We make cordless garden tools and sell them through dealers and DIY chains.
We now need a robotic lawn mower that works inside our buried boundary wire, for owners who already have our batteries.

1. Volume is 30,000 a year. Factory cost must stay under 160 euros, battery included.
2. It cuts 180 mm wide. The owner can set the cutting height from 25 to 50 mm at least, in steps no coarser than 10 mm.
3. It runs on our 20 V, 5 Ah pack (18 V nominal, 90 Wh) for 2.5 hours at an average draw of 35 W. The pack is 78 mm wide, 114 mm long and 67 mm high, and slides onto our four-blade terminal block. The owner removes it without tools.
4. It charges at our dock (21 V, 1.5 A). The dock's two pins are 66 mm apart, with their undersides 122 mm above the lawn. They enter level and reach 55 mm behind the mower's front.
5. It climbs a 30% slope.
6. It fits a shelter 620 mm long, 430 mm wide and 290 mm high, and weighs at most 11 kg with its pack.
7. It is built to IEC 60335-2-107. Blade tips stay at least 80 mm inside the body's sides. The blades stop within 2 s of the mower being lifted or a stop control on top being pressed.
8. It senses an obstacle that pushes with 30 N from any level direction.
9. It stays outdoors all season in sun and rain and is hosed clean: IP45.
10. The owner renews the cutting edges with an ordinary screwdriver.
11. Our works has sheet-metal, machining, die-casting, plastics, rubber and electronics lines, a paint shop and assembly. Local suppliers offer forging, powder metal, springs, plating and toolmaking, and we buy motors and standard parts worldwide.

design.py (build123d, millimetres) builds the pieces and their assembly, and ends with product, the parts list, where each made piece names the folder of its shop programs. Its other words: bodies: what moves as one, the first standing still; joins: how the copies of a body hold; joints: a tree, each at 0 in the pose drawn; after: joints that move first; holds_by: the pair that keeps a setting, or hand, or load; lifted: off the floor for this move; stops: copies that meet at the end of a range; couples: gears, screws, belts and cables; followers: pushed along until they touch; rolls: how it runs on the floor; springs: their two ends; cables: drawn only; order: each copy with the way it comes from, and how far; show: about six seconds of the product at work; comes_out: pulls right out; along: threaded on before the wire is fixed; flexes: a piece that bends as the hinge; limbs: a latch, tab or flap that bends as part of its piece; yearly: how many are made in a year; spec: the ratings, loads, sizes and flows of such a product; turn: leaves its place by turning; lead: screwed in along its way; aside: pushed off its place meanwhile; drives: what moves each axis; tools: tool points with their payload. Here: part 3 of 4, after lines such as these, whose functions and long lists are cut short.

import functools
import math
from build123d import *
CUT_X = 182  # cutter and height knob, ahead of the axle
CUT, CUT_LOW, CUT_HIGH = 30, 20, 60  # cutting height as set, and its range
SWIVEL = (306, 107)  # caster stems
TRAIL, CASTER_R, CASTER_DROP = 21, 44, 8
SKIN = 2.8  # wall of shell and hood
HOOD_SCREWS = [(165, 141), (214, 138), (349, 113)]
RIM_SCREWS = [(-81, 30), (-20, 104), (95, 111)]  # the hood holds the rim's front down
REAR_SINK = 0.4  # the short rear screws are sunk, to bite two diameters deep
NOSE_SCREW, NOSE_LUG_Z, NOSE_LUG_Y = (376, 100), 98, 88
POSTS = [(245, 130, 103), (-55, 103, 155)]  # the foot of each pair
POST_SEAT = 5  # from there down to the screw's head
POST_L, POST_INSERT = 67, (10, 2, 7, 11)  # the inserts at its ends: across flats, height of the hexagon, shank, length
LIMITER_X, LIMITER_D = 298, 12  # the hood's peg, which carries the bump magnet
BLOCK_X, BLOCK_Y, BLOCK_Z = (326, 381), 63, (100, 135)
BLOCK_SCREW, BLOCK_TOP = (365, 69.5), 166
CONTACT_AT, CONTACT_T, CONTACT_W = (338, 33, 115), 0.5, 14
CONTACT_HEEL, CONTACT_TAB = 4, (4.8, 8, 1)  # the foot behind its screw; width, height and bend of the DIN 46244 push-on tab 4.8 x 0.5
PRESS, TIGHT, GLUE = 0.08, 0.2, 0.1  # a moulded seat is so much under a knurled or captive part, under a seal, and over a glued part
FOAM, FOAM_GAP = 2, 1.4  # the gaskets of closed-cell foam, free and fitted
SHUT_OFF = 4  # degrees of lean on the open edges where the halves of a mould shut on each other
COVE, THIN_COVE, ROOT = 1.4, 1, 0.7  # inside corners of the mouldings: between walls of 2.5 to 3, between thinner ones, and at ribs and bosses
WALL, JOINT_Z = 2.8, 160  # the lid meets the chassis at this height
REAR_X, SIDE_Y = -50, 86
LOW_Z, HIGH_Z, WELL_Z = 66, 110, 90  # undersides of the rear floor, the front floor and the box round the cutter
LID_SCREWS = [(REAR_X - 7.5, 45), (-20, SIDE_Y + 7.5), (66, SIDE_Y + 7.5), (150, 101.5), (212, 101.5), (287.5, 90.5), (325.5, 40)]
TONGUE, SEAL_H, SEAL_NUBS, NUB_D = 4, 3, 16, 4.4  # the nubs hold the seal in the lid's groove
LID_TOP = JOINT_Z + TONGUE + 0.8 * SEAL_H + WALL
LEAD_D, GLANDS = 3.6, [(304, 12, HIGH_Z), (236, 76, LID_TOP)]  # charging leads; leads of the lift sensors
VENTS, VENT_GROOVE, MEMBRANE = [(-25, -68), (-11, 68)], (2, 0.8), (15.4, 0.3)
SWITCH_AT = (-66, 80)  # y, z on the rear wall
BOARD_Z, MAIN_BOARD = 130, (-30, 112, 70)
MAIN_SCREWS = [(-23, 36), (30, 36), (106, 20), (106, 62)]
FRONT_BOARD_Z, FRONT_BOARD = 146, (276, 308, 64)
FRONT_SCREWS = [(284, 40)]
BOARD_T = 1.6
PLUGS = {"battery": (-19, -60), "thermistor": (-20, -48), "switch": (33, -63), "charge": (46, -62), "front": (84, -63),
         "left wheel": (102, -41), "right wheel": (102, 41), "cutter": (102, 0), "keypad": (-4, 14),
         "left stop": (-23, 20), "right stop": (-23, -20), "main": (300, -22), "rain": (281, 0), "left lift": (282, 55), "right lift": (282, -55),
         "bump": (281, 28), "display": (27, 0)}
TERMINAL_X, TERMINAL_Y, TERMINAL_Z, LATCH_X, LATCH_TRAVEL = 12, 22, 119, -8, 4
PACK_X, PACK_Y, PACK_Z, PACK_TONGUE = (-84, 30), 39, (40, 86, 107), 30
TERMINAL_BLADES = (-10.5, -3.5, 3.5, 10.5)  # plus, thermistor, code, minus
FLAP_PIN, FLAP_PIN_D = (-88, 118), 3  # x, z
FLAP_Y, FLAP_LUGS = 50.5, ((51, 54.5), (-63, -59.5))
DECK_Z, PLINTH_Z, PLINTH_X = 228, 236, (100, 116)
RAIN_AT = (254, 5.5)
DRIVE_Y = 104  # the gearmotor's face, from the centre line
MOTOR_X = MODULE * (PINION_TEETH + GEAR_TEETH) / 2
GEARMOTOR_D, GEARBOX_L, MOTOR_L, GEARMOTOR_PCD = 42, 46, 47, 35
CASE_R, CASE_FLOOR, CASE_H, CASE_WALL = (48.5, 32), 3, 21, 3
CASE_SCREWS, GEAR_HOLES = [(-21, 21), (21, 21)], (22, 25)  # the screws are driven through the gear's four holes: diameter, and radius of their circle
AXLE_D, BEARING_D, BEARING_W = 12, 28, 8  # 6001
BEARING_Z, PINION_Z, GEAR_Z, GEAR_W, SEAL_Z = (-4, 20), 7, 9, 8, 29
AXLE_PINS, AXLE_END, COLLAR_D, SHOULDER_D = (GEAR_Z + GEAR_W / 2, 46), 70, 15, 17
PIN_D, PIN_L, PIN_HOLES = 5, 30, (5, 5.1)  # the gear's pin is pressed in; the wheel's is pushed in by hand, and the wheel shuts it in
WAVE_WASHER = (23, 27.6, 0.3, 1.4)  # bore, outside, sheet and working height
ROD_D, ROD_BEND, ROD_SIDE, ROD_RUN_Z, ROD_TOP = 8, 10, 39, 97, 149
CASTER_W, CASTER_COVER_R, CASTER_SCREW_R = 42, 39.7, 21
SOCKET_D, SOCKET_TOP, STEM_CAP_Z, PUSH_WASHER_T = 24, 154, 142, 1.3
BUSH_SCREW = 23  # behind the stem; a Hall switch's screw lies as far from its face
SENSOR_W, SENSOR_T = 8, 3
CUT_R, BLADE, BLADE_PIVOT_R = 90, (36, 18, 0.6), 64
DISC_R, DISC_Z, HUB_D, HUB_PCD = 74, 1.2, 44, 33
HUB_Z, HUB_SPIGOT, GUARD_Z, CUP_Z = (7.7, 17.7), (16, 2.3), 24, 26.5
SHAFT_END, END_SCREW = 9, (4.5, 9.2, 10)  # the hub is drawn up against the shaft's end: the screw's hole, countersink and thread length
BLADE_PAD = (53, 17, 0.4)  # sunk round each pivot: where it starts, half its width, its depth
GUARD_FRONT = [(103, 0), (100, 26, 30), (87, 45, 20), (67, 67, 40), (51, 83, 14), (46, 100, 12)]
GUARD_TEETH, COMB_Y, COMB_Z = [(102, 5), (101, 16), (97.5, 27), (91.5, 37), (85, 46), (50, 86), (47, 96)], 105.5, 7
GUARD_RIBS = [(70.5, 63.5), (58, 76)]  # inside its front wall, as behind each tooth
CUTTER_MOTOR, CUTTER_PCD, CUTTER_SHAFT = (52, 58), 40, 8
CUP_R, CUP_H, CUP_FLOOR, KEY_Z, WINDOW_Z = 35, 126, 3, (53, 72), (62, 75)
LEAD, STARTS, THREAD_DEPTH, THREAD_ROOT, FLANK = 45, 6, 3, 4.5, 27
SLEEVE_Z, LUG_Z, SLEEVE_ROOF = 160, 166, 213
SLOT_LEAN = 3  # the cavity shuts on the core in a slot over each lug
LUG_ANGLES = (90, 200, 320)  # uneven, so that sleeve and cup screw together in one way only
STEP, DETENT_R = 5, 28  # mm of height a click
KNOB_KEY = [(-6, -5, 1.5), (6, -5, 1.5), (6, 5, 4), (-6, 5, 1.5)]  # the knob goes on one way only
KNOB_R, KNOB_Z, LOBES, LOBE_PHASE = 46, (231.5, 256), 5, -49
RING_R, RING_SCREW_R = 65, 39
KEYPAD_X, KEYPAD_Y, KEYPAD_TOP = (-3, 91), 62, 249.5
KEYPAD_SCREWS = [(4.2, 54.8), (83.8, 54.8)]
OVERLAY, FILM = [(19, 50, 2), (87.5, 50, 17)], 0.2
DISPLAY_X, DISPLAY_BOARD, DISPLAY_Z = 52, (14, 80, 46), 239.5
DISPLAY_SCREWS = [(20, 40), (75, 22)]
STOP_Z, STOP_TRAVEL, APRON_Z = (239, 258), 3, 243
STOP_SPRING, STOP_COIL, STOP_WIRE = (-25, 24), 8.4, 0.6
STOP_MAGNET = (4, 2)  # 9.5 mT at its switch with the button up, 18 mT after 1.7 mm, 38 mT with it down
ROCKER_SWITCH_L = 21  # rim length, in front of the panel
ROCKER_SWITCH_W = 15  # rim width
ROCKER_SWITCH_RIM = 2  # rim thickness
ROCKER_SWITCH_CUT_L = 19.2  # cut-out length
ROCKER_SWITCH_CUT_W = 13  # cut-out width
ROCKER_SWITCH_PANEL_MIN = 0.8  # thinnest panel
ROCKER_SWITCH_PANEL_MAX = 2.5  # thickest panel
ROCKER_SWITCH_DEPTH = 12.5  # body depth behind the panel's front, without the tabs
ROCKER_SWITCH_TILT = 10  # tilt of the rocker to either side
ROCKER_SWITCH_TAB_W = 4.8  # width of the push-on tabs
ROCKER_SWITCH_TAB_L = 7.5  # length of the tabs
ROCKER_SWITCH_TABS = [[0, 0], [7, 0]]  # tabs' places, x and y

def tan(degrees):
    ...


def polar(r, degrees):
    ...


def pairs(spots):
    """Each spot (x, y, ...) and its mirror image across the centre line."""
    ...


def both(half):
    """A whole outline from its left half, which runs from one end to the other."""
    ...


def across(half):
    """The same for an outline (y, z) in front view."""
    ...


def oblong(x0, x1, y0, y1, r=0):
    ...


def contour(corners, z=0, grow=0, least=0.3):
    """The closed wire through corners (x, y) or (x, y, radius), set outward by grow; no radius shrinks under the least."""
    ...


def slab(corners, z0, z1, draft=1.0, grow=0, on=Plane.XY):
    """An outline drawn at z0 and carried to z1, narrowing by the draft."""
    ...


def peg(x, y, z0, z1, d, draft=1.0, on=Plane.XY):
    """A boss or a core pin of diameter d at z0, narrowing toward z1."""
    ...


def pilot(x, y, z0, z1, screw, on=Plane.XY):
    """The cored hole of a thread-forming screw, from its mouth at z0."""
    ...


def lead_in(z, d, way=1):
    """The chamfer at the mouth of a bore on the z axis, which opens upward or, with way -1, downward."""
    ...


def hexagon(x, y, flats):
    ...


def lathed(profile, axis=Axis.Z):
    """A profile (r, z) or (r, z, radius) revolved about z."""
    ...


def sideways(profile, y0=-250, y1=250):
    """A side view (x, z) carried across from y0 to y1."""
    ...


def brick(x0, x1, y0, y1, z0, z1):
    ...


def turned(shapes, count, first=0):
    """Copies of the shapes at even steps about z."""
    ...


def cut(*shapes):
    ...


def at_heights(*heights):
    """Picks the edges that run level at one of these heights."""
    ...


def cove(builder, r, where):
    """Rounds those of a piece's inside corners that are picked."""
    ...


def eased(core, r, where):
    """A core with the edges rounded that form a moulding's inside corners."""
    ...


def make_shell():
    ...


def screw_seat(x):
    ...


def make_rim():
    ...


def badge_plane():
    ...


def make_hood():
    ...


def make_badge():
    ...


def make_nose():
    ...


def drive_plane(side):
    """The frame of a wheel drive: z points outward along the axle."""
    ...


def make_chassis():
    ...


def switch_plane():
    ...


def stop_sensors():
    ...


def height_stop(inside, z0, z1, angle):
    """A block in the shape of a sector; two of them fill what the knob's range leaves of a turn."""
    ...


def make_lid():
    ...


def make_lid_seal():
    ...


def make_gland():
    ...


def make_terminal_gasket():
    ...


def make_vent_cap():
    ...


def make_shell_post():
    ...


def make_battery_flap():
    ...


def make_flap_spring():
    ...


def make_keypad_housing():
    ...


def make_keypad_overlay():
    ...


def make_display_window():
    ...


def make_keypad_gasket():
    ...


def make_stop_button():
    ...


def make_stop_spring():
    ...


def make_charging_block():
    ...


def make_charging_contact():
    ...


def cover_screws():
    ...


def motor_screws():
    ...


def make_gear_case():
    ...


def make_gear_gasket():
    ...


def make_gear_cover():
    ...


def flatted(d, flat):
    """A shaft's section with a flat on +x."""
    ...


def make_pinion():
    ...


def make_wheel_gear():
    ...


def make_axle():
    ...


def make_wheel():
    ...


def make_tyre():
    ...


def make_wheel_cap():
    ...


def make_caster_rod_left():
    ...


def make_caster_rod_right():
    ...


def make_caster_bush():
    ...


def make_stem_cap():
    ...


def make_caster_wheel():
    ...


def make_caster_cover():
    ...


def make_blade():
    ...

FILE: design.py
def make_disc():
    pivots = [polar(BLADE_PIVOT_R, a) for a in (0, 120, 240)]
    seat = HUB_Z[0] - DISC_Z
    with BuildPart() as disc:
        add(lathed([(8.05, seat - 2.5), (25.5, seat - 2.5, COVE), (28.5, 0), (68, 0), (68.6, 0.6), (DISC_R, 0.6, 0.5), (DISC_R - 0.15, 7),
                    (DISC_R - 2.4, 7), (DISC_R - 2.6, 2.8, COVE), (29.8, 2.8, COVE), (28, seat - 1, COVE),
                    (27.8, 19.5), (26.2, 19.5), (25.9, seat, THIN_COVE), (8.05, seat)]))
        add([peg(x, y, 1, 9, 10.4) for x, y in pivots] + turned([slab(oblong(28, DISC_R - 1.5, -0.9, 0.9), 2, 6)], 6, 30))
        start, half, deep = BLADE_PAD
        cut(*turned([slab(oblong(start, DISC_R + 12, -half, half, 12), -1, deep, 2) - peg(BLADE_PIVOT_R, 0, 1, -2, 10.4)], 3))
        cut(*[peg(x, y, -1, 7, 5, 0) for x, y in pivots], *[peg(*polar(HUB_PCD / 2, a), 0, 8, 4.5, 0) for a in (0, 120, 240)])
    return disc.part


def make_centre_plate():
    with BuildPart() as plate:
        with BuildSketch():
            Circle(24)
            with PolarLocations(HUB_PCD / 2, 3):
                Circle(2.25, mode=Mode.SUBTRACT)
        extrude(amount=1.5)
    return plate.part


def make_hub():
    height, (spigot, long) = HUB_Z[1] - HUB_Z[0], HUB_SPIGOT
    with BuildPart() as hub:
        add([peg(0, 0, 0, height, HUB_D, 0), peg(0, 0, 0, -long, spigot - 0.05, 0)])
        chamfer(hub.edges().filter_by(GeomType.CIRCLE).filter_by(lambda e: e.radius > spigot or e.center().Z < -1), 0.4)
        hole, sink, _ = END_SCREW
        cut(peg(0, 0, SHAFT_END - HUB_Z[0], 15, CUTTER_SHAFT, 0), lead_in(height, CUTTER_SHAFT), peg(0, 0, -5, 5, hole, 0), peg(0, 0, -long, 0.5, sink, 45))
        cut(*[peg(*polar(HUB_PCD / 2, a), -1, 15, 4, 0) for a in (0, 120, 240)],
            peg(0, height / 2, 0, -HUB_D, 5, 0, Plane.YZ))
    return hub.part


def guard_body(wall=0):
    """The guard as a solid, down to the edge of its skirts."""
    top, low = CUP_Z - wall, -6 - wall
    plan = both([*GUARD_FRONT, (46, 118), (20, 126, 60), (-110, 126)])
    section = across([(98 - wall / 2, top, 14 - wall), (116.5 - wall, -3.5 - wall, 0 if wall else COVE), (123.5 - 3.6 * wall, -3.5 - wall - 0.01),
                      (124 - 3.6 * wall, low)])
    return slab(plan, low, top + 1, 2, -wall) & slab(section, -100 - wall, 120, 0, on=Plane.YZ)


def comb_opening(grow=0):
    """The front wall ends above the lawn, between the skirts."""
    return slab(both([(36, COMB_Y), (160, COMB_Y)]), COMB_Z, -10, -SHUT_OFF, grow)


def make_guard():
    with BuildPart() as guard:
        add(guard_body())
        cut(comb_opening())
        add([slab(oblong(x - 5, x + 3.4, y - 1.7, y + 1.7, 0.6), COMB_Z, z, 2.2) for x, y in pairs(GUARD_TEETH) for z in (0, GUARD_Z + 0.5)])  # the comb on its front edge
        cut(eased(guard_body(2.5), COVE, lambda edge: edge.center().X > 30 and edge.center().Z > 0))
        ribs = [slab(oblong(x - 8, x - 1, y - 0.9, y + 0.9), GUARD_Z + 0.5, COMB_Z, 0.6) for x, y in pairs(GUARD_TEETH[:5] + GUARD_RIBS)]
        add([rib & guard_body(1) for rib in ribs])
        cut(slab([(-130, -135), (-72, -135), (-72, -98), (-86, 0, 330), (-72, 98), (-72, 135), (-130, 135)], -8, 30, 1))
        add([peg(0, 0, GUARD_Z + 1, 16, 64.4) - peg(0, 0, 15, GUARD_Z + 1, 60.4),
             peg(0, 0, CUP_Z - 1, CUP_Z + 3, 2 * CUP_R + 4.4, 0) - peg(0, 0, CUP_Z - 2, CUP_Z + 4, 2 * CUP_R + 0.3, 0)])
        cove(guard, THIN_COVE, lambda edge: edge.is_closed and abs(edge.radius - CUP_R) > 1)  # the rings' roots, but for the cup's seat
        cut(peg(0, 0, 20, 30, 27.4, 0), *[peg(*polar(CUTTER_PCD / 2, a), 20, 30, 9 if a % 120 else 4.5, 0) for a in range(0, 360, 60)],
            slab(oblong(-10, 10, 76, 87, 1), GUARD_Z - 1, CUP_Z + 1, 0))
    return guard.part


def helical(section, start, first, last):
    """A section (r, z) carried along the lift thread from one angle to another; start is its height at angle 0."""
    angles = [first + (last - first) * n / 8 for n in range(9)]
    lines = [Edge.make_spline([(*polar(r, a), start + z + LEAD * a / 360) for a in angles], parameters=list(range(9))) for r, z in section]
    ends = [Face(Wire.make_polygon([line @ t for line in lines])) for t in (0, 1)]
    rib = Solid(Shell([Face.make_surface_from_curves(a, b) for a, b in zip(lines, lines[1:] + lines[:1])] + ends))
    return rib if rib.volume > 0 else Solid(rib.wrapped.Reversed())


def thread_section(root, tip, half):
    """A tooth that is twice half wide at the cup's radius."""
    return [(r, way * (half - math.copysign(1, tip - root) * (r - CUP_R) * tan(FLANK))) for r, way in ((root, -1), (tip, -1), (tip, 1), (root, 1))]


def thread_ribs():
    """A six-start thread, two ribs to each lug, with flats where the mould parts."""
    low, high = KEY_Z[1] + 5, CUP_H - 1
    room = lathed([(0, low), (CUP_R - 1, low), (CUP_R + 4, low + 3), (CUP_R + 4, high - 3), (CUP_R - 1, high), (0, high)]) & slab([(-32, 0), (32, 0),
            (31, 45), (-31, 45)], 0, CUP_H, 0)
    section, ribs = thread_section(CUP_R - 0.8, CUP_R + THREAD_DEPTH, THREAD_ROOT / 2), []
    for side in (0, 180):
        starts = [LUG_Z - CUT - CUP_Z + LEAD * (turn + (side - lug) / 360 + way / STARTS / 2) for lug in LUG_ANGLES for way in (1, -1) for turn in (-1, 0, 1)]
        found = [helical(section, start, 15, 165) & room for start in starts if low - LEAD / 2 < start < high]
        ribs += [rib.rotate(Axis.Z, side) for bits in found if bits for rib in bits.solids() if rib.volume > 60]
    return ribs


def make_motor_cup():
    with BuildPart() as cup:
        add([lathed([(0, 0), (CUP_R, 0), (CUP_R, KEY_Z[1] + 3), (CUP_R - 0.1, CUP_H), (0, CUP_H)]),  # the thread's root is relieved
             peg(0, 0, 1, -7.8, 27.2, 0.8), sideways(oblong(-42, 42, *KEY_Z, 1), -3, 3)])
        add(thread_ribs())
        cut(eased(peg(0, 0, CUP_H + 1, CUP_FLOOR, 2 * CUP_R - 4.2, 0.52), COVE, at_heights(CUP_FLOOR)),
            peg(0, 0, 4, 0.7, 22, 0), peg(0, 0, 1, -6.3, 22 - TIGHT, 0), peg(0, 0, 0, -9, 12, 0),
            *[peg(*polar(CUTTER_PCD / 2, a), -1, 4, 4.5, 0) for a in range(0, 360, 60)])
        cut(*[peg(*polar(CUTTER_PCD / 2, a), CUP_FLOOR - 1.2, 4, 7.6, 0) for a in range(0, 360, 60)])  # an O-ring round each screw
        cut(slab(oblong(-8, 8, *WINDOW_Z, 1.5), -40, -28, 1, on=Plane.XZ))  # the motor's 8-way Micro-Fit plug passes here
    return cup.part


def knob_turn(height):
    """How far the knob is turned from its place as drawn, for a cutting height."""
    return -(height - CUT) * 360 / LEAD


def sleeve_slots():
    """The mould reaches the top of each lug through these."""
    floor = Plane((CUP_R, 0, LUG_Z), z_dir=(0, -LEAD, 2 * math.pi * (CUP_R + THREAD_DEPTH)))
    slot = slab(oblong(CUP_R - 0.4, 48, -6.8, 6.8), LUG_Z - 3, SLEEVE_ROOF + 4, -SLOT_LEAN).split(floor, Keep.TOP)
    return [slot.rotate(Axis.Z, angle) for angle in LUG_ANGLES]


def make_height_sleeve():
    top, bore, neck = SLEEVE_ROOF + 2.5, CUP_R + THREAD_DEPTH + 0.35, DECK_Z + 2.8
    middle = -knob_turn((CUT_LOW + CUT_HIGH) / 2)
    with BuildPart() as sleeve:
        add(lathed([(bore + 0.5, SLEEVE_Z), (bore + 3.1, SLEEVE_Z), (bore + 2.5, top, COVE + 2.5), (11.05, top, ROOT), (10.9, neck), (0, neck),
                    (0, neck - 2.5), (8.4, neck - 2.5, COVE), (8.6, SLEEVE_ROOF, COVE), (bore, SLEEVE_ROOF, COVE)]))
        cut(*sleeve_slots())
        lug = helical(thread_section(bore + 1, CUP_R + 0.4, (LEAD / STARTS - THREAD_ROOT - 0.25) / 2), LUG_Z, -9, 9)
        add([lug.rotate(Axis.Z, angle) for angle in LUG_ANGLES])
        add([slab(KNOB_KEY, neck - 1, neck + 12, 0.6), height_stop(14.3, top - 1, top + 4, middle)])
        cut(pilot(0, 0, neck + 13, neck + 0.5, 3.5), peg(*polar(18.3, middle), SLEEVE_ROOF - 1, top + 2, 2.8),
            *[peg(*polar(DETENT_R, -knob_turn(h)), top + 0.2, top - 0.9, 3.2, 45) for h in range(CUT_LOW, CUT_HIGH + 1, STEP)])
    return sleeve.part


def knob_body(wall=0):
    low, top = KNOB_Z
    with BuildPart() as body:
        with BuildSketch(Plane.XZ):
            with BuildLine():
                Polyline((27, top - wall), (0, top - wall), (0, low - wall), (KNOB_R - wall, low - wall), (KNOB_R - 0.03 - wall, low + 2),
                         (KNOB_R - 1.4 - wall, top - 11))
                Bezier((KNOB_R - 1.4 - wall, top - 11), (KNOB_R - 2 - wall, top - 3 - wall), (40 - wall, top - 1.5 - wall), (27, top - wall))
            make_face()
        revolve(axis=Axis.Z)
        scoop = lambda z, deep, half, r: contour([(deep, -half, r), (56, -half - 17), (56, half + 17), (deep, half, r)], z, wall)
        cut(*turned([Solid.make_loft([scoop(low + 3 - wall, 44, 14, 8), scoop(low + 8.5 - wall, 33.5, 8.5, 11), scoop(top + 1, 29.5, 8, 12)],
                                     ruled=True)], LOBES, LOBE_PHASE + 180 / LOBES))
    return body.part


def make_knob():
    low, top = KNOB_Z
    foot = DECK_Z + 3
    with BuildPart() as knob:
        add(knob_body())
        upper, lower = knob_body(2.2).solid().split(Plane.XY.offset(low + 6.5), Keep.BOTH)  # above and below the scoops' ramps
        cut(eased(upper, THIN_COVE, lambda edge: edge.center().Z > low + 7), lower)
        # the hub bears on the lid and takes the sleeve's key
        add([peg(0, 0, top - 1, foot, 18.8, 0.6), peg(0, 0, top - 1, foot, 29.6, 0.6) - peg(0, 0, foot - 1, top - 1.5, 24.2, 0.6)])
        cove(knob, THIN_COVE, at_heights(top - 2.2))
        add(turned([slab(oblong(8.5, 13, -0.8, 0.8), top - 1, foot + 1, 0.6)], 4))
        cut(slab(KNOB_KEY, foot - 1.2, foot + 11.8, 0.6, 0.05), peg(0, 0, foot + 11, foot + 15, 3.9, 0), peg(0, 0, top + 1, foot + 14.5, 13),
            peg(0, 0, top - FILM, top + 1, 50.4, 0))
        cut(slab([(44, 0), (39, 2.6), (39, -2.6)], low + 3.6, low + 10, -3).rotate(Axis.Z, LOBE_PHASE - 180 / LOBES))  # pointer
    return knob.part


def make_knob_disc():
    with BuildPart() as disc:
        with BuildSketch():
            Circle(25)
        extrude(amount=FILM)
    return disc.part


def make_scale_ring():
    pointer = LOBE_PHASE - 180 / LOBES
    with BuildPart() as ring:
        add(lathed([(34, 0), (RING_R - 15.6, 0), (RING_R - 15.4, 5.6), (RING_R - 14, 5.6), (RING_R - 2.6, 0), (RING_R, 0), (RING_R, 1.6),
                    (RING_R - 1.6, 2), (RING_R - 14, 7.8), (RING_R - 17.4, 7.8), (RING_R - 17.8, 2), (34, 2)]))
        cut(*[peg(*polar(RING_SCREW_R, a), -1, 3, 3.2, 0) for a in (60, 180, 300)])
        slope = lambda start, half: sideways([(start, 7.8 - (start - RING_R + 14) * 0.468 - 0.4), (RING_R - 3, 2.25), (RING_R - 3, 9), (start, 9)],
                -half, half)
        cut(*[slope(RING_R - (8 if h % 10 else 12), 0.6).rotate(Axis.Z, pointer + knob_turn(h)) for h in range(CUT_LOW, CUT_HIGH + 1, STEP)])
    return ring.part


# ======== Boards
def bare_board(size, screws, hole):
    x0, x1, y = size
    with BuildPart() as board:
        with BuildSketch():
            add(Face(contour(oblong(x0, x1, -y, y, 2))))
            with Locations(*pairs(screws)):
                Circle(hole / 2, mode=Mode.SUBTRACT)
        extrude(amount=BOARD_T, dir=(0, 0, 1))
    return board.part


def make_main_board():
    return bare_board(MAIN_BOARD, MAIN_SCREWS, 3.2)


def make_front_board():
    return bare_board(FRONT_BOARD, FRONT_SCREWS, 3.2)


def make_display_board():
    return bare_board(DISPLAY_BOARD, DISPLAY_SCREWS, 2.4)


# ======== Bought parts
def pan_screw(d, length, head, high, point):
    with BuildPart() as screw:
        tip = [(0.1 * d, -length), (d / 2, 0.8 * d - length)] if point else [(0.39 * d, -length), (d / 2, 0.12 * d - length)]
        add(lathed([(0, -length), *tip, (d / 2, 0), (head / 2, 0), (head / 2, high, 0.52 * high), (0, high)]))
        cut(*[brick(-a * head, a * head, -b * head, b * head, 0.4 * high, high) for a, b in ((0.28, 0.06), (0.06, 0.28))])
    return screw.part


def make_tapping_screw(d, length):
    return pan_screw(d, length, 1.9 * d, 0.83 * d, True)


def make_machine_screw(d, length):
    return pan_screw(d, length, *{4: (8, 3.1), 5: (9.5, 3.7)}[d], False)


def make_blade_screw():
    with BuildPart() as screw:
        add([pan_screw(4, DISC_Z + 5.5, 9, 2, False), peg(0, 0, 0, -DISC_Z, 5, 0)])
    return screw.part


def make_set_screw():
    with BuildPart() as screw:
        add(lathed([(0, -16), (1.9, -16), (2.5, -15.4), (2.5, 0), (0, 0)]))
        with BuildSketch():
            RegularPolygon(1.25, 6, major_radius=False)
        extrude(amount=-3, mode=Mode.SUBTRACT)
    return screw.part


def make_end_screw():
    with BuildPart() as screw:
        add(lathed([(0, -12), (1.6, -12), (2, -11.6), (2, -2.48), (4.48, 0), (0, 0)]))
        with BuildSketch():
            RegularPolygon(1.25, 6, major_radius=False)
        extrude(amount=-1.8, mode=Mode.SUBTRACT)
    return screw.part


def make_wave_washer():
    bore, outside, thick, high = WAVE_WASHER
    rise = (high - thick) / 2
    wave = lambda d: Edge.make_spline([(*polar(d / 2, a), rise + polar(rise, 3 * a)[0]) for a in range(0, 360, 10)], periodic=True)
    with BuildPart() as washer:
        extrude(Face.make_surface_from_curves(wave(bore), wave(outside)), amount=thick, dir=(0, 0, 1))
    return washer.part


def make_post_insert():
    flats, head, shank, long = POST_INSERT
    with BuildPart() as insert:
        add([slab(hexagon(0, 0, flats), 0, head, 0), peg(0, 0, head, long, shank, 0)])
        cut(peg(0, 0, 0, long, 5, 0))
    return insert.part


def make_nut():
    with BuildPart() as nut:
        with BuildSketch():
            RegularPolygon(3.5, 6, major_radius=False)
            Circle(2, mode=Mode.SUBTRACT)
        extrude(amount=3.2)
    return nut.part


def make_ring(bore, outside, high, base=0):
    """A washer, an insert or one ring of a bearing."""
    with BuildPart() as ring:
        add(lathed(oblong(bore / 2, outside / 2, base, base + high)))
    return ring.part


def make_round(d, length, edge):
    """A dowel pin or a magnet."""
    with BuildPart() as rod:
        add(peg(0, 0, 0, length, d, 0))
        chamfer(rod.edges().filter_by(GeomType.CIRCLE), edge)
    return rod.part


def make_o_ring(bore, cord):
    with BuildPart() as ring:
        Torus((bore + cord) / 2, cord / 2)
    return ring.part


def make_lip_seal(shaft, outside, wide):
    r, h = shaft / 2, (outside - shaft) / 2
    ring = [(0.93, 0), (1, 0.1), (1, 0.9), (0.93, 1), (0.76, 1), (0.72, 0.95), (0.72, 0.28)]
    lip = [(0.3, 0.28), (0.25, 0.42), (0.3, 0.56), (0.3, 0.76), (0.36, 0.8), (0.36, 0.88), (0.3, 0.95), (0.23, 0.95), (0, 0.72), (0.205, 0.28),
           (0.22, 0)]
    with BuildPart() as seal:
        add(lathed([(r + a * h, b * wide) for a, b in ring] + [(r + a * wide, b * wide) for a, b in lip]))
    return seal.part


def make_gearmotor():
    r = GEARMOTOR_D / 2
    with BuildPart() as motor:
        add(lathed([(0, -GEARBOX_L - MOTOR_L), (r - 0.5, -GEARBOX_L - MOTOR_L, 1.5), (r - 0.5, -GEARBOX_L), (r, -GEARBOX_L), (r, 0, 0.5), (13, 0),
                    (13, 2), (5.05, 2), (5.05, -12), (0, -12)]))
        cut(*[peg(x - MOTOR_X, y, 0, -8, 4, 0) for x, y in motor_screws()])
    return motor.part


def make_gearmotor_shaft():
    with BuildPart() as shaft:
        add(peg(0, 0, -12, PINION_Z, 10, 0))
        extrude(flatted(10, 4).moved(Pos(0, 0, PINION_Z)), amount=20, dir=(0, 0, 1))
    return shaft.part


def make_cutter_motor():
    d, high = CUTTER_MOTOR
    with BuildPart() as motor:
        add(lathed([(0, high), (d / 2, high, 2), (d / 2, 0, 0.5), (10.95, 0), (10.95, -2), (4.05, -2), (4.05, 14), (0, 14)]))
        cut(*[peg(*polar(CUTTER_PCD / 2, a), 0, 7, 4, 0) for a in range(0, 360, 60)])
    return motor.part


def make_cutter_shaft():
    end = SHAFT_END - CUP_Z - CUP_FLOOR
    with BuildPart() as shaft:
        add(lathed([(0, 14), (CUTTER_SHAFT / 2, 14), (CUTTER_SHAFT / 2, end + 0.4), (CUTTER_SHAFT / 2 - 0.4, end), (0, end)]))
        cut(brick(-5, -3.5, -5, 5, -12, end), peg(0, 0, end, end + END_SCREW[2], 4, 0))
    return shaft.part


def make_hall_sensor():
    with BuildPart() as sensor:  # its face lies on z = 0 at the origin
        add(slab(oblong(-BUSH_SCREW - 3.5, 3.5, -SENSOR_W / 2, SENSOR_W / 2, 1.5), 0, SENSOR_T, 0))
        cut(peg(-BUSH_SCREW, 0, -1, 4, 3.2, 0))
    return sensor.part


def make_plunger_body():
    with BuildPart() as body:
        add(lathed([(0, -14), (2.5, -14), (3, -13.5), (3, -1), (3.5, -1), (3.5, 0), (1.68, 0), (1.68, -0.2), (1.8, -0.2), (1.8, -8.6), (0, -8.6)]))
    return body.part


def make_plunger_ball():
    with BuildPart() as ball:
        with Locations((0, 0, -0.75)):
            Sphere(1.75)
    return ball.part


def make_rocker_switch_housing():
    with BuildPart() as housing:
        with Locations((0, 0, ROCKER_SWITCH_RIM / 2)):
            Box(ROCKER_SWITCH_L, ROCKER_SWITCH_W, ROCKER_SWITCH_RIM)
        fillet(housing.edges().filter_by(Axis.Z), 1)
        chamfer(housing.faces().sort_by(Axis.Z)[-1].edges(), 0.5)
        with Locations((0, 0, -ROCKER_SWITCH_DEPTH / 2)):
            Box(ROCKER_SWITCH_CUT_L - 0.3, ROCKER_SWITCH_CUT_W - 0.3, ROCKER_SWITCH_DEPTH)
        with BuildSketch(Plane.XZ):  # snap wedges at both ends; their slopes take every panel thickness
            end = ROCKER_SWITCH_CUT_L / 2 - 0.2
            Polygon((end, -ROCKER_SWITCH_PANEL_MIN), (end + 0.75, -ROCKER_SWITCH_PANEL_MAX - 0.4), (end, -ROCKER_SWITCH_DEPTH * 0.65), align=None)
            mirror(about=Plane.YZ)
        extrude(amount=ROCKER_SWITCH_CUT_W * 0.22, both=True)
        with Locations((0, 0, -2.5 - ROCKER_SWITCH_L / 10)):  # well for the rocker
            Box(ROCKER_SWITCH_CUT_L - 2.3, ROCKER_SWITCH_CUT_W - 1.7, ROCKER_SWITCH_L, align=(Align.CENTER, Align.CENTER, Align.MIN),
                mode=Mode.SUBTRACT)
        with Locations(Location((0, 0, ROCKER_SWITCH_RIM / 2), (90, 0, 0))):
            Cylinder(0.65, ROCKER_SWITCH_CUT_W - 0.8, mode=Mode.SUBTRACT)  # the rocker's pivots snap in here
        with Locations(*[(x, y, -ROCKER_SWITCH_DEPTH - ROCKER_SWITCH_TAB_L / 2) for x, y in ROCKER_SWITCH_TABS]):
            Box(0.8, ROCKER_SWITCH_TAB_W, ROCKER_SWITCH_TAB_L)
        with Locations(*[Location((x, y, -ROCKER_SWITCH_DEPTH - ROCKER_SWITCH_TAB_L * 0.6), (0, 90, 0)) for x, y in ROCKER_SWITCH_TABS]):
            Cylinder(ROCKER_SWITCH_TAB_W / 7, 2, mode=Mode.SUBTRACT)
    return housing.part


def make_rocker_switch_rocker():
    r, slope = ROCKER_SWITCH_CUT_L / 2 - 1.3, math.tan(math.radians(ROCKER_SWITCH_TILT))
    top = ROCKER_SWITCH_RIM / 2 + 0.3  # height of the V's bottom above the pivot
    with BuildPart() as level:
        with BuildSketch(Plane.XZ):
            Circle(r)
            Polygon((0, top), (r, top + r * slope), (r, -2), (-r, -2), (-r, top + r * slope), align=None, mode=Mode.INTERSECT)
        extrude(amount=ROCKER_SWITCH_CUT_W / 2 - 1, both=True)
        with Locations(Location((0, 0, 0), (90, 0, 0))):
            Cylinder(0.6, ROCKER_SWITCH_CUT_W - 0.9)
        with BuildSketch(Plane(Location((0.55 * r, 0, top + 0.55 * r * slope), (0, -ROCKER_SWITCH_TILT, 0)))):
            Rectangle(r * 0.4, 0.6)  # I: on
        extrude(amount=-0.2, mode=Mode.SUBTRACT)
        with BuildSketch(Plane(Location((-0.55 * r, 0, top + 0.55 * r * slope), (0, ROCKER_SWITCH_TILT, 0)))):
            Circle(r * 0.2)  # O: off
            Circle(r * 0.2 - 0.5, mode=Mode.SUBTRACT)
        extrude(amount=-0.2, mode=Mode.SUBTRACT)
    with BuildPart() as rocker:
        with Locations(Location((0, 0, ROCKER_SWITCH_RIM / 2), (0, -ROCKER_SWITCH_TILT, 0))):
            add(level.part)
    return rocker.part


def latch_outline(play=0, drop=0):
    back, low = PACK_X[0] + 4 - play, PACK_Z[1] - 9 - play - drop
    front, hook = LATCH_X + 8 + play, LATCH_X + 0.3 - play
    return [(back, low), (front, low), (front, PACK_Z[2] + play), (hook + 2, PACK_Z[2] + 4), (hook, PACK_Z[2] + 4), (hook, PACK_Z[1] - 6 + play),
            (back + 18, PACK_Z[1] - 6 + play), (back + 18, PACK_Z[1] + 1), (back, PACK_Z[1] + 1)]


def make_battery():
    (x0, x1), (low, top, rail) = PACK_X, PACK_Z
    with BuildPart() as pack:
        add(sideways([(x0, low, 5), (x1 - 6, low), (x1, low + 5), (x1, top), (x0, top, 3)], -PACK_Y, PACK_Y))
        fillet(pack.faces().filter_by(Axis.Y).edges().filter_by(lambda e: e.center().Z < top - 0.1), 2.5)
        add(sideways([(-52, top), (x1, top), (x1, rail, 2), (-44, rail, 4)], -PACK_TONGUE, PACK_TONGUE))
        cut(sideways(latch_outline(0.2, LATCH_TRAVEL - 0.2), -9.2, 9.2),
            *[brick(TERMINAL_X - 7, x1, y - 0.4, y + 0.4, rail - 9, rail) for y in TERMINAL_BLADES])
    return pack.part


def make_battery_latch():
    with BuildPart() as latch:
        add(sideways(latch_outline(), -9, 9))
    return latch.part


def make_battery_terminal():
    with BuildPart() as block:
        add([slab(oblong(LATCH_X - 3.5, TERMINAL_X + 12.5, -TERMINAL_Y - 4, TERMINAL_Y + 4, 2), TERMINAL_Z, TERMINAL_Z + 2, 0),
             slab(oblong(LATCH_X + 0.2, TERMINAL_X + 8.8, -14.8, 14.8, 1.5), PACK_Z[2] + 1.6, TERMINAL_Z, 0)])
        cut(brick(LATCH_X, LATCH_X + 9, -10, 10, 100, PACK_Z[2] + 5),
            *[peg(TERMINAL_X, y, TERMINAL_Z - 1, TERMINAL_Z + 3, 3.2, 0) for y in (-TERMINAL_Y, TERMINAL_Y)])
        add([brick(TERMINAL_X - 6, TERMINAL_X + 6, y - 0.4, y + 0.4, PACK_Z[2] - 8, TERMINAL_Z + 6) for y in TERMINAL_BLADES])
    return block.part


# ======== Assembly; of mirrored copies, the left one comes first
SIDES, THIRDS = (1, -1), (0, 120, 240)
DOWN = Rot(180, 0, 0)
DRIVES = [drive_plane(side).location for side in SIDES]
STEMS = [Pos(SWIVEL[0], side * SWIVEL[1], 0) for side in SIDES]
ROLLERS = [stem * Pos(-TRAIL, 0, CASTER_R) * Rot(-90 * side, 0, 0) for stem, side in zip(STEMS, SIDES)]
CUTTER, KNOB = Pos(CUT_X, 0, CUT), Pos(CUT_X, 0, 0)
MOTOR_Z = CUP_Z + CUP_FLOOR
LIFT_SENSOR_Z = JOINT_Z + 0.5 - SENSOR_T
DETENT = (CUT_X + DETENT_R, 0, SLEEVE_ROOF + 2.8)

if __name__ == "__main__":
    gear_case, gear_cover, pinion, wheel_gear, axle = make_gear_case(), make_gear_cover(), make_pinion(), make_wheel_gear(), make_axle()
    wheel, tyre, wheel_cap, gearmotor, gearmotor_shaft = make_wheel(), make_tyre(), make_wheel_cap(), make_gearmotor(), make_gearmotor_shaft()
    caster_bush, stem_cap, caster_wheel, caster_cover = make_caster_bush(), make_stem_cap(), make_caster_wheel(), make_caster_cover()
    gland, vent_cap, shell_post, stop_spring, blade, contact = make_gland(), make_vent_cap(), make_shell_post(), make_stop_spring(), make_blade(), make_charging_contact()
    tapping = {size: make_tapping_screw(*size) for size in [(2.2, 6.5), (2.9, 9.5), (3.5, 9.5), (3.5, 13), (4.2, 13), (4.2, 16)]}
    machine = {size: make_machine_screw(*size) for size in [(4, 8), (4, 10), (4, 12), (5, 10), (5, 12)]}
    inner_ring, outer_ring = make_ring(AXLE_D, 17.1, BEARING_W), make_ring(17.2, BEARING_D, BEARING_W)
    cross_pin, hall_sensor, nut = make_round(PIN_D, PIN_L, 0.4), make_hall_sensor(), make_nut()
    lift_magnet, stop_magnet = make_round(6, 3, 0.15), make_round(*STOP_MAGNET, 0.15)
    gear_gasket, post_insert, screw_ring, bonded_seal = make_gear_gasket(), make_post_insert(), make_o_ring(4, 1.5), make_ring(4.5, 7, 1)
    axle_seal, case_ring, blade_screw, insert = make_lip_seal(AXLE_D, 22, 7), make_o_ring(48, 2), make_blade_screw(), make_ring(4, 5, 6, -6)
    wheel_washer, bush_washer, push_washer = make_ring(5.3, 20, 1.2), make_ring(3.7, 11, 0.8), make_ring(ROD_D - TIGHT, 15.5, PUSH_WASHER_T)
    wave_washer, membrane = make_wave_washer(), make_round(*MEMBRANE, 0.05)
    assembly = Compound(children=[
        Pos(0, 0, 0) * make_chassis(),  # Chassis-1
        Pos(0, 0, 0) * make_lid(),  # Lid-1
        Pos(0, 0, JOINT_Z + TONGUE - 0.2 * SEAL_H) * make_lid_seal(),  # Lid seal-1
        *[Pos(x, y, JOINT_Z + 4.5) * tapping[4.2, 13] for x, y in pairs(LID_SCREWS)],  # Lid screw
        *[Pos(*spot) * (DOWN if spot[2] < JOINT_Z else Pos()) * gland for spot in pairs(GLANDS)],  # Gland
        *[Pos(x, y, LOW_Z - 10.6) * vent_cap for x, y in VENTS],  # Vent cap
        *[Pos(x, y, LOW_Z - MEMBRANE[1]) * membrane for x, y in VENTS],  # Vent membrane
        *[Pos(x, y, LID_TOP) * bonded_seal for x, y in pairs([RAIN_AT])],  # Electrode seal
        *[Pos(x, y, LID_TOP + 1) * machine[4, 10] for x, y in pairs([RAIN_AT])],  # Rain electrode
        *[Pos(x, y, LID_TOP - WALL) * DOWN * nut for x, y in pairs([RAIN_AT])],  # Electrode nut
        switch_plane().location * make_rocker_switch_housing(),  # Main switch-1
        switch_plane().location * make_rocker_switch_rocker(),  # Switch rocker-1
        Pos(0, 0, 0) * make_battery(),  # Battery-1
        Pos(0, 0, 0) * make_battery_latch(),  # Battery latch-1
        Pos(0, 0, TERMINAL_Z - (FOAM + FOAM_GAP) / 2) * make_terminal_gasket(),  # Terminal gasket-1
        Pos(0, 0, 0) * make_battery_terminal(),  # Battery terminal-1
        *[Pos(TERMINAL_X, side * TERMINAL_Y, TERMINAL_Z + 2) * tapping[2.9, 9.5] for side in SIDES],  # Terminal screw
        Pos(0, 0, 0) * make_battery_flap(),  # Battery flap-1
        Pos(FLAP_PIN[0], FLAP_LUGS[0][1] + 1, FLAP_PIN[1]) * Rot(90, 0, 0) * make_round(FLAP_PIN_D, 120, 0.3),  # Flap pin-1
        Pos(0, 0, 0) * make_flap_spring(),  # Flap spring-1
        Pos(0, 0, BOARD_Z) * make_main_board(),  # Main board-1
        Pos(0, 0, FRONT_BOARD_Z) * make_front_board(),  # Front board-1
        *[Pos(x, y, z + BOARD_T) * tapping[2.9, 9.5] for spots, z in ((MAIN_SCREWS, BOARD_Z), (FRONT_SCREWS, FRONT_BOARD_Z))
          for x, y in pairs(spots)],  # Board screw

        *[drive * gear_case for drive in DRIVES],  # Gear case
        *[drive * Pos(MOTOR_X, 0, -8.6) * case_ring for drive in DRIVES],  # Case O-ring
        *[drive * Pos(x, y, CASE_FLOOR) * bonded_seal for drive in DRIVES for x, y in pairs(CASE_SCREWS)],  # Case screw seal
        *[drive * Pos(x, y, CASE_FLOOR + 1) * tapping[4.2, 16] for drive in DRIVES for x, y in pairs(CASE_SCREWS)],  # Case screw
        *[drive * Pos(MOTOR_X, 0, 0) * gearmotor for drive in DRIVES],  # Gearmotor
        *[drive * Pos(MOTOR_X, 0, 0) * gearmotor_shaft for drive in DRIVES],  # Gearmotor shaft

        *[drive * Pos(x, y, CASE_FLOOR) * machine[4, 8] for drive in DRIVES for x, y in motor_screws()],  # Gearmotor screw
        *[drive * Pos(MOTOR_X, 0, PINION_Z) * pinion for drive in DRIVES],  # Pinion
        *[drive * Pos(0, 0, GEAR_Z) * wheel_gear for drive in DRIVES],  # Wheel gear
        *[drive * axle for drive in DRIVES],  # Axle
        *[drive * Pos(-PIN_L / 2, 0, AXLE_PINS[0]) * Rot(0, 90, 0) * cross_pin for drive in DRIVES],  # Gear pin
        *[drive * Pos(-PIN_L / 2, 0, AXLE_PINS[1]) * Rot(0, 90, 0) * cross_pin for drive in DRIVES],  # Wheel pin
        *[drive * Pos(0, 0, z) * inner_ring for drive in DRIVES for z in BEARING_Z],  # Bearing inner ring
        *[drive * Pos(0, 0, z) * outer_ring for drive in DRIVES for z in BEARING_Z],  # Bearing outer ring
        *[drive * Pos(0, 0, BEARING_Z[0] - WAVE_WASHER[3]) * wave_washer for drive in DRIVES],  # Wave washer
        *[drive * Pos(0, 0, CASE_H - (FOAM + FOAM_GAP) / 2) * gear_gasket for drive in DRIVES],  # Gear gasket
        *[drive * gear_cover for drive in DRIVES],  # Gear cover
        *[drive * Pos(0, 0, SEAL_Z + 7) * DOWN * axle_seal for drive in DRIVES],  # Axle seal
        *[drive * Pos(x, y, CASE_H + CASE_WALL) * tapping[3.5, 13] for drive in DRIVES for x, y in cover_screws()],  # Cover screw
        *[drive * wheel for drive in DRIVES],  # Wheel
        *[drive * tyre for drive in DRIVES],  # Tyre
        *[drive * Pos(0, 0, AXLE_END + 0.3) * wheel_washer for drive in DRIVES],  # Wheel washer
        *[drive * Pos(0, 0, AXLE_END + 1.5) * machine[5, 10] for drive in DRIVES],  # Wheel screw
        *[drive * wheel_cap for drive in DRIVES],  # Wheel cap

        STEMS[0] * make_caster_rod_left(),  # Left caster rod-1
        STEMS[1] * make_caster_rod_right(),  # Right caster rod-1
        *[stem * caster_bush for stem in STEMS],  # Caster bush
        *[stem * Pos(-BUSH_SCREW, 0, HIGH_Z - 3.3) * bush_washer for stem in STEMS],  # Bush washer
        *[stem * Pos(-BUSH_SCREW, 0, HIGH_Z - 3.3) * DOWN * tapping[3.5, 13] for stem in STEMS],  # Bush screw
        *[stem * Pos(0, 0, STEM_CAP_Z - PUSH_WASHER_T) * push_washer for stem in STEMS],  # Stem washer
        *[stem * stem_cap for stem in STEMS],  # Stem cap
        *[stem * Pos(0, 0, ROD_TOP) * lift_magnet for stem in STEMS],  # Lift magnet
        *[stem * Pos(0, 0, LIFT_SENSOR_Z) * hall_sensor for stem in STEMS],  # Lift sensor
        *[stem * Pos(-BUSH_SCREW, 0, LIFT_SENSOR_Z) * DOWN * tapping[2.9, 9.5] for stem in STEMS],  # Lift sensor screw
        *[roller * caster_wheel for roller in ROLLERS],  # Caster wheel
        *[roller * DOWN * caster_cover for roller in ROLLERS],  # Caster cover
        *[roller * Pos(0, 0, -5.45) * push_washer for roller in ROLLERS],  # Push-on washer
        *[roller * DOWN * Pos(*polar(CASTER_SCREW_R, a), CASTER_W / 2 - 8) * tapping[2.9, 9.5] for roller in ROLLERS for a in THIRDS],  # Caster screw

        Pos(CUT_X, 0, WELL_Z + 7) * DOWN * make_lip_seal(2 * CUP_R, 80, 7),  # Cup wiper-1
        CUTTER * Pos(0, 0, CUP_Z) * make_motor_cup(),  # Motor cup-1
        CUTTER * Pos(0, 0, CUP_Z - 6.3) * make_lip_seal(CUTTER_SHAFT, 22, 7),  # Cutter seal-1
        *[CUTTER * Pos(*polar(CUTTER_PCD / 2, a), MOTOR_Z - 0.6) * screw_ring for a in range(0, 360, 60)],  # Motor O-ring
        CUTTER * Pos(0, 0, MOTOR_Z) * make_cutter_motor(),  # Cutter motor-1
        CUTTER * Pos(0, 0, MOTOR_Z) * make_cutter_shaft(),  # Cutter shaft-1
        *[CUTTER * Pos(*polar(CUTTER_PCD / 2, a + 60), CUP_Z) * DOWN * machine[4, 8] for a in THIRDS],  # Cutter motor screw
        CUTTER * make_guard(),  # Guard-1
        *[CUTTER * Pos(*polar(CUTTER_PCD / 2, a), GUARD_Z) * DOWN * machine[4, 10] for a in THIRDS],  # Guard screw
        CUTTER * Pos(0, 0, HUB_Z[0]) * make_hub(),  # Hub-1
        CUTTER * Pos(-19.5, 0, sum(HUB_Z) / 2) * Rot(0, -90, 0) * make_set_screw(),  # Set screw-1
        CUTTER * Pos(0, 0, HUB_Z[0] - HUB_SPIGOT[1] + 0.12) * DOWN * make_end_screw(),  # End screw-1
        CUTTER * Pos(0, 0, DISC_Z) * make_disc(),  # Disc-1
        CUTTER * Pos(0, 0, HUB_Z[0] - 4) * make_centre_plate(),  # Centre plate-1
        *[CUTTER * Pos(*polar(HUB_PCD / 2, a), HUB_Z[0] - 4) * DOWN * machine[4, 12] for a in THIRDS],  # Disc screw
        *[CUTTER * Pos(*polar(BLADE_PIVOT_R, a), DISC_Z) * DOWN * insert for a in THIRDS],  # Blade insert
        *[CUTTER * Rot(0, 0, a) * Pos(BLADE_PIVOT_R, 0, 0) * blade for a in THIRDS],  # Blade
        *[CUTTER * Pos(*polar(BLADE_PIVOT_R, a), 0) * DOWN * blade_screw for a in THIRDS],  # Blade screw
        KNOB * make_height_sleeve(),  # Height sleeve-1
        KNOB * Pos(0, 0, DECK_Z + 1.6) * make_o_ring(22, 2),  # Knob O-ring-1
        Pos(*DETENT) * DOWN * make_plunger_body(),  # Detent-1
        Pos(*DETENT) * DOWN * make_plunger_ball(),  # Detent ball-1
        KNOB * Pos(0, 0, DECK_Z) * make_scale_ring(),  # Scale ring-1
        *[KNOB * Pos(*polar(RING_SCREW_R, a + 60), DECK_Z + 2) * tapping[2.9, 9.5] for a in THIRDS],  # Ring screw
        KNOB * make_knob(),  # Knob-1
        KNOB * Pos(0, 0, DECK_Z + 17.5) * tapping[3.5, 13],  # Knob screw-1
        KNOB * Pos(0, 0, KNOB_Z[1] - FILM) * make_knob_disc(),  # Knob disc-1

        Pos(0, 0, 0) * make_keypad_housing(),  # Keypad housing-1
        Pos(0, 0, PLINTH_Z - (FOAM - FOAM_GAP) / 2) * make_keypad_gasket(),  # Keypad gasket-1
        Pos(0, 0, KEYPAD_TOP - FILM) * make_keypad_overlay(),  # Keypad overlay-1
        Pos(0, 0, KEYPAD_TOP - FILM) * make_display_window(),  # Display window-1
        *[Pos(x, y, PLINTH_Z + 3.5) * tapping[3.5, 13] for x, y in pairs(KEYPAD_SCREWS)],  # Keypad screw
        Pos(0, 0, DISPLAY_Z) * make_display_board(),  # Display board-1
        *[Pos(x, y, DISPLAY_Z) * DOWN * tapping[2.2, 6.5] for x, y in pairs(DISPLAY_SCREWS)],  # Display screw
        Pos(0, 0, 0) * make_stop_button(),  # Stop button-1
        *[Pos(x, y, PLINTH_Z) * stop_spring for x, y in pairs([STOP_SPRING])],  # Stop spring
        *[Pos(x, y, STOP_Z[0] + 0.6) * stop_magnet for x, y in stop_sensors()],  # Stop magnet
        *[Pos(x, y, PLINTH_Z - 2.5) * Rot(0, 0, 90 * side) * DOWN * hall_sensor for (x, y), side in zip(stop_sensors(), SIDES)],  # Stop sensor
        *[Pos(x, y, PLINTH_Z - 5.5) * DOWN * tapping[2.9, 9.5] for x, y in pairs([STOP_SPRING])],  # Stop sensor screw

        *[Pos(*spot) * shell_post for spot in pairs(POSTS)],  # Shell post
        *[Pos(*spot) * end * post_insert for spot in pairs(POSTS) for end in (Pos(), Pos(0, 0, POST_L) * DOWN)],  # Post insert
        *[Pos(x, y, z - POST_SEAT) * DOWN * machine[5, 12] for x, y, z in pairs(POSTS)],  # Post screw
        *[Pos(x, y, z + POST_L + SKIN) * machine[5, 10] for x, y, z in pairs(POSTS)],  # Shell screw
        Pos(LIMITER_X, 0, LID_TOP - WALL) * Rot(0, 0, -90) * DOWN * hall_sensor,  # Bump sensor-1
        Pos(LIMITER_X, BUSH_SCREW, LID_TOP - WALL - 3) * DOWN * tapping[2.9, 9.5],  # Bump sensor screw-1
        Pos(0, 0, 0) * make_shell(),  # Shell-1
        Pos(0, 0, 0) * make_hood(),  # Hood-1
        *[Pos(x, y, screw_seat(x)) * DOWN * tapping[3.5, 13] for x, y in pairs(HOOD_SCREWS)],  # Hood screw
        badge_plane().location * make_badge(),  # Badge-1
        Pos(LIMITER_X, 0, LID_TOP + 1.5) * make_round(8, 3, 0.15),  # Bump magnet-1
        Pos(0, 0, 0) * make_rim(),  # Rim-1
        *[Pos(x, y, screw_seat(x) + REAR_SINK) * DOWN * tapping[3.5, 9.5] for x, y in pairs(RIM_SCREWS[:1])],  # Rear rim screw
        *[Pos(x, y, screw_seat(x)) * DOWN * tapping[3.5, 13] for x, y in pairs(RIM_SCREWS[1:])],  # Rim screw
        Pos(0, 0, 0) * make_nose(),  # Nose-1
        *[Pos(x, y, NOSE_LUG_Z - 2.8) * DOWN * tapping[3.5, 13] for x, y in pairs([NOSE_SCREW])],  # Nose screw
        Pos(0, 0, 0) * make_charging_block(),  # Charging block-1
        *[Pos(x, y, BLOCK_TOP - 2.5) * DOWN * tapping[3.5, 13] for x, y in pairs([BLOCK_SCREW])],  # Block screw
        *[Pos(*spot) * contact for spot in pairs([CONTACT_AT])],  # Charging contact
        *[Pos(x, y, z + CONTACT_T) * tapping[2.9, 9.5] for x, y, z in pairs([CONTACT_AT])],  # Contact screw
    ])


# ======== Product
UP, UNDER, AHEAD, BEHIND, LEFT = [0, 0, 1], [0, 0, -1], [1, 0, 0], [-1, 0, 0], [0, 1, 0]
HANDS = [(1, "left", 1), (2, "right", -1)]
BLACK, GREY, RED = "#1e1e20 plastic", "#505154 plastic", "#f5301f plastic"


def copies(name, count, group=1):
    """The copies of a piece that belong to one group of so many."""
    return [f"{name}-{count * (group - 1) + k + 1}" for k in range(count)]


def numbered(n, *names):
    return [f"{name}-{n}" for name in names]


def put(names, way, travel):
    return {"put": [names] if isinstance(names, str) else names, "from": way, "travel": travel}


def first(name):
    return {"put": [name]}


def made(material, finish, *names):
    return {name: {"folder": name.lower().replace(" ", "_"), "material": material, "finish": finish} for name in names}


def bought(what, *names, **more):
    return {name: {"bought": what, **more} for name in names}


def tapped(spots, d, pitch, z0, z1, male=False):
    return [{"male": male, "d": d, "pitch": pitch, "from": [x, y, z0], "to": [x, y, z1]} for x, y in spots]


def drive_steps(n, side):
    out, inside = [0, side, 0], [0, -side, 0]
    shaft = [first(f"Axle-{n}"), put(f"Gear pin-{n}", AHEAD, 24), put(f"Wheel gear-{n}", out, 68),
             put(numbered(2 * n - 1, "Bearing inner ring", "Bearing outer ring"), inside, 10),
             put(numbered(2 * n, "Bearing inner ring", "Bearing outer ring"), out, 52)]
    case = [first(f"Gear case-{n}"), put(f"Case O-ring-{n}", inside, 12), put(numbered(n, "Gearmotor", "Gearmotor shaft"), inside, 46),
            put(copies("Gearmotor screw", 4, n), out, 28), put(f"Wave washer-{n}", out, 30),
            {"group": f"axle {n}", "steps": shaft}, put(f"@axle {n}", out, 34), put(f"Pinion-{n}", out, 24)]
    return [{"group": f"drive {n}", "steps": case}, put(f"@drive {n}", out, 125), put(copies("Case screw seal", 4, n), out, 24),
            put(copies("Case screw", 4, n), out, 40),
            {"group": f"cover {n}", "steps": [first(f"Gear cover-{n}"), put(f"Axle seal-{n}", out, 10), put(f"Gear gasket-{n}", inside, 6)]},
            put(f"@cover {n}", out, 54),
            put(copies("Cover screw", 5, n), out, 18), put(f"Wheel pin-{n}", AHEAD, 24)]


def wheel_steps(n, side):
    out = [0, side, 0]
    return [{"group": f"wheel {n}", "steps": [first(f"Wheel-{n}"), put(f"Tyre-{n}", out, 44)]}, put(f"@wheel {n}", out, 50),
            put(f"Wheel washer-{n}", out, 16), put(f"Wheel screw-{n}", out, 24), put(f"Wheel cap-{n}", out, 16)]


def caster_steps(n, hand, side):
    out = [0, side, 0]
    stem = [first(f"{hand.title()} caster rod-1"), put(f"Caster bush-{n}", UP, 45), put(f"Stem washer-{n}", UP, 10),
            {"group": f"stem cap {n}", "steps": [first(f"Stem cap-{n}"), put(f"Lift magnet-{n}", UNDER, 12)]}, put(f"@stem cap {n}", UP, 10)]
    return [{"group": f"caster {n}", "steps": stem}, put(f"@caster {n}", UNDER, 52), put(f"Bush washer-{n}", UNDER, 8),
            put(f"Bush screw-{n}", UNDER, 18),
            put(f"Caster cover-{n}", out, 52), put(f"Push-on washer-{n}", out, 30), put(f"Caster wheel-{n}", out, 50),
            put(copies("Caster screw", 3, n), [0, -side, 0], 24)]


def post_steps(n):
    """A post comes out of its mould with both inserts in it."""
    foot, head = copies("Post insert", 2, n)
    return [{"group": f"post {n}", "steps": [first(f"Shell post-{n}"), put(foot, UNDER, 12), put(head, UP, 12)]}, put(f"@post {n}", UNDER, 70)]


def lead(d, *points, finish="black rubber"):
    """A cable through points (x, y, z), on the chassis unless a body follows; a last list gives its direction there."""
    def node(x, y, z, *more):
        return [next((m for m in more if isinstance(m, str)), "chassis"), [x, y, z], *(m for m in more if isinstance(m, list))]
    return {"d": d, "finish": finish, "through": [node(*p) for p in points]}


def plug(name, dx=0, dy=0, way=UNDER):
    """The end of a lead at its socket, or at one pin of it."""
    x, y = PLUGS[name]
    return x + dx, y + dy, (FRONT_BOARD_Z if x > FRONT_BOARD[0] else BOARD_Z) + BOARD_T + 0.2, way


def wheel_lead(hand, side, z):
    """From the motor's end across to the far side, under the board and round its front edge."""
    y = PLUGS[f"{hand} wheel"][1]
    return lead(5, (MOTOR_X, side * (DRIVE_Y - GEARBOX_L - MOTOR_L), z, [0, -side, 0]), (MOTOR_X + 18, -side * 5.5, z + 7), (110, -side * 9, 123),
                (131, 0.6 * y, 140), (120, y, 158), (102, y, 142, UNDER), plug(f"{hand} wheel"))


def battery_lead(d, blade, finish, *way):
    """From a blade of the terminal block, back under the board and up round its rear edge."""
    return lead(d, (TERMINAL_X - 6, TERMINAL_BLADES[blade], TERMINAL_Z + 4.5, BEHIND), *way, finish=finish)


def switch_lead(k):
    """From a tab of the main switch, up between the board and the wall."""
    (x, y), (tab, _), pin = PLUGS["switch"], ROCKER_SWITCH_TABS[k], 1.25 - 2.5 * k
    return lead(1.6, (REAR_X + 2.7 + ROCKER_SWITCH_DEPTH + ROCKER_SWITCH_TAB_L, SWITCH_AT[0] + tab, SWITCH_AT[1], AHEAD),
                (-10, SWITCH_AT[0] + tab - 2, 88), (18 + 2 * pin, y - 12, 112), (x + pin, y - 15, 138, UP), (x + pin, y - 7.5, 150, LEFT),
                (x + pin, y, 142, UNDER), plug("switch", pin), finish="red rubber")


def lift_lead(hand, side):
    """It comes with its gland on it, and its plug passes the gland's hole."""
    (x, y), (gx, gy, gz) = PLUGS[f"{hand} lift"], GLANDS[1]
    return lead(LEAD_D, (SWIVEL[0] - BUSH_SCREW - 3.5, side * SWIVEL[1], LIFT_SENSOR_Z + SENSOR_T / 2, BEHIND), (262, side * 105, 169),
                (gx + 9, side * 88, 190), (gx, side * gy, gz + 5, UNDER), (gx, side * gy, gz - 18, UNDER),
                (gx - 16, side * 79, 135, BEHIND), (gx - 34, side * 77, 148, UP), (gx - 14, side * 68, 161, AHEAD), (gx + 10, side * 66, 152),
                (x - 24, side * 60, 156), (x - 12, side * 56, 162, AHEAD), plug(f"{hand} lift"))


def charge_lead(side):
    (cx, cy, cz), (gx, gy, gz), (x, y) = CONTACT_AT, GLANDS[0], PLUGS["charge"]
    _, high, bend = CONTACT_TAB
    return lead(LEAD_D, (cx - CONTACT_HEEL - bend - CONTACT_T / 2, side * cy, cz + CONTACT_T + bend + high, "shell", UP),
                (cx + 7, side * 22, 140, "shell"), (360, side * 6, 126, "shell"),
                (361.7, side * 3.5, BLOCK_Z[0] + 2, "shell", UNDER),
                (334, side * 8, 74, "shell"), (gx, side * gy, gz - 8, UP), (gx, side * gy, gz + 9, UP), (gx - 18, side * gy - 4, 133),
                (255, 4 * side - 42, 129), (215, 2 * side - 68, 128), (150, 2 * side - 76, 130),
                (100, 2 * side - 75, 146), (x + 22, y - 6 + 2 * side, 158), (x + 2 * side, y, 140, UNDER), plug("charge", 2 * side))


GEARMOTOR = "brushless planetary gear motor 42 x 93, 24 V 18 W 1.3 A, 51:1, with Hall sensors"
CUTTER_UNIT = "brushless motor 52 x 58, 20 V 60 W, 2800 rpm, with Hall sensors, 8 mm shaft with a flat and an M4 hole in its end"
PACK = "lithium-ion battery pack 20 V 5 Ah, 18 V nominal 90 Wh, with protection board, fuse and thermistor"
BEARING = "deep groove ball bearing 6001-2RS, 12 x 28 x 8"
ROCKER = "rectangular rocker switch 21 x 15, cut-out 19.2 x 13, 1-pole, 10 A, sealed to IP65 with its own panel gasket"
PLUNGER = "press-fit ball plunger 6 x 14, smooth steel body with collar, 7 to 14 N"
SENSOR = {"material": "pa66", "finish": BLACK, "grams": 2}
RUBBER = {"material": "rubber", "finish": "black rubber"}

product = {
    "name": "Robotic lawn mower",
    "yearly": 30000,
    "pieces": {
        **made("PP", GREY, "Shell"),
        **made("ASA", GREY, "Nose"),
        **made("ASA", RED, "Hood", "Stop button"),
        **made("ASA", "#303134 plastic", "Rim", "Knob", "Scale ring", "Keypad housing"),
        **made("PP", BLACK, "Charging block", "Wheel", "Caster wheel", "Caster cover"),
        **made("PP-GF30", BLACK, "Chassis", "Lid", "Guard"),
        **made("PA6-GF30", BLACK, "Gear case", "Gear cover", "Motor cup", "Disc"),
        **made("acetal (POM)", "white plastic", "Height sleeve", "Stem cap"),
        **made("acetal (POM)", BLACK, "Caster bush"),
        **made("ASA", "#e4e4e6 paint", "Wheel cap"),
        **made("PC", "clear", "Battery flap", "Display window"),
        **made("PET", "#3c3d40 plastic", "Keypad overlay", "Knob disc", "Badge"),
        **made("rubber EPDM", "black rubber", "Tyre", "Vent cap", "Shell post"),
        **made("foam", "black rubber", "Keypad gasket", "Gear gasket", "Terminal gasket"),
        **made("silicone", "white rubber", "Lid seal", "Gland"),
        **made("sintered steel", "steel", "Pinion", "Wheel gear"),
        **made("stainless steel 303", "stainless steel", "Axle"),
        **made("structural steel S355", "zinc steel", "Left caster rod", "Right caster rod"),  # bright drawn, 520 MPa
        **made("galvanised steel DX51D", "zinc steel", "Centre plate"),
        **made("aluminium 6061-T6", "aluminium", "Hub"),
        **made("stainless steel 420", "stainless steel", "Blade"),
        **made("stainless spring steel 301", "stainless steel", "Stop spring", "Flap spring"),
        **made("phosphor bronze", "nickel", "Charging contact"),
        **made("FR4", "green", "Main board", "Front board", "Display board"),
        **bought(GEARMOTOR, "Gearmotor", material="steel", finish="steel", grams=620,
                 threads=tapped([(x - MOTOR_X, y) for x, y in motor_screws()], 4, 0.7, 0, -8)),
        **bought(GEARMOTOR, "Gearmotor shaft", material="hardened steel", finish="steel", grams=30),
        **bought(CUTTER_UNIT, "Cutter motor", material="steel", finish="steel", grams=438,
                 threads=tapped([polar(CUTTER_PCD / 2, a) for a in range(0, 360, 60)], 4, 0.7, 0, 7)),
        **bought(CUTTER_UNIT, "Cutter shaft", material="hardened steel", finish="steel", grams=12,
                 threads=tapped([(0, 0)], 4, 0.7, SHAFT_END - MOTOR_Z, SHAFT_END - MOTOR_Z + END_SCREW[2])),
        **bought(PACK, "Battery", material="ABS", finish=BLACK, grams=690),
        **bought(PACK, "Battery latch", material="ABS", finish=RED, grams=10),
        **bought("battery terminal block, four blades, 20 V 30 A", "Battery terminal", material="pa66", finish=BLACK, grams=20),
        **bought(ROCKER, "Main switch", material="pa66", finish=BLACK, grams=3),
        **bought(ROCKER, "Switch rocker", material="pa66", finish=RED, grams=1),
        **bought("Hall switch, sealed, screw-on, 3.3 V, on at 18 mT, off at 12 mT, output high at a magnet", "Lift sensor", **SENSOR),
        **bought("Hall switch, sealed, screw-on, 3.3 V, on at 18 mT, off at 12 mT, output low at a magnet", "Stop sensor", **SENSOR),
        **bought("three-axis Hall sensor, sealed, screw-on, 3.3 V, I2C, 130 mT either way", "Bump sensor", **SENSOR),
        **bought(PLUNGER, "Detent", material="mild steel", finish="blackened steel", grams=2.4),
        **bought(PLUNGER, "Detent ball", material="hardened steel", finish="hardened steel", grams=0.2),
        **bought(BEARING, "Bearing inner ring", material="hardened steel", finish="steel", grams=7),
        **bought(BEARING, "Bearing outer ring", material="hardened steel", finish="steel", grams=14),
        **bought("wave spring washer for bearing 6001, 27.6 x 23 x 0.3, 40 N", "Wave washer", material="spring steel", finish="bright steel", grams=0.43,
                 flexible=True),
        **bought("weldable vent membrane, 15.4 mm, microporous on a PP fleece, IP67", "Vent membrane", material="PP", finish="white plastic", grams=0.04),
        **bought("rotary shaft seal 12 x 22 x 7, type A, nbr", "Axle seal", grams=4.1, **RUBBER),
        **bought("rotary shaft seal 8 x 22 x 7, type A, nbr", "Cutter seal", grams=4.5, **RUBBER),
        **bought("wiper seal 70 x 80 x 7, nbr", "Cup wiper", grams=12, **RUBBER),
        **bought("ORING 48x2", "Case O-ring"),
        **bought("ORING 22x2", "Knob O-ring"),
        **bought("ORING 4x1.5", "Motor O-ring"),
        **bought("MAGNET 6x3", "Lift magnet"),
        **bought("MAGNET 4x2", "Stop magnet"),
        **bought("MAGNET 8x3", "Bump magnet"),
        **bought("hardened dowel pin 5 m6 x 30, steel, ISO 8734", "Gear pin", "Wheel pin", material="hardened steel, 60 HRC", finish="ground steel",
                 grams=4.6),
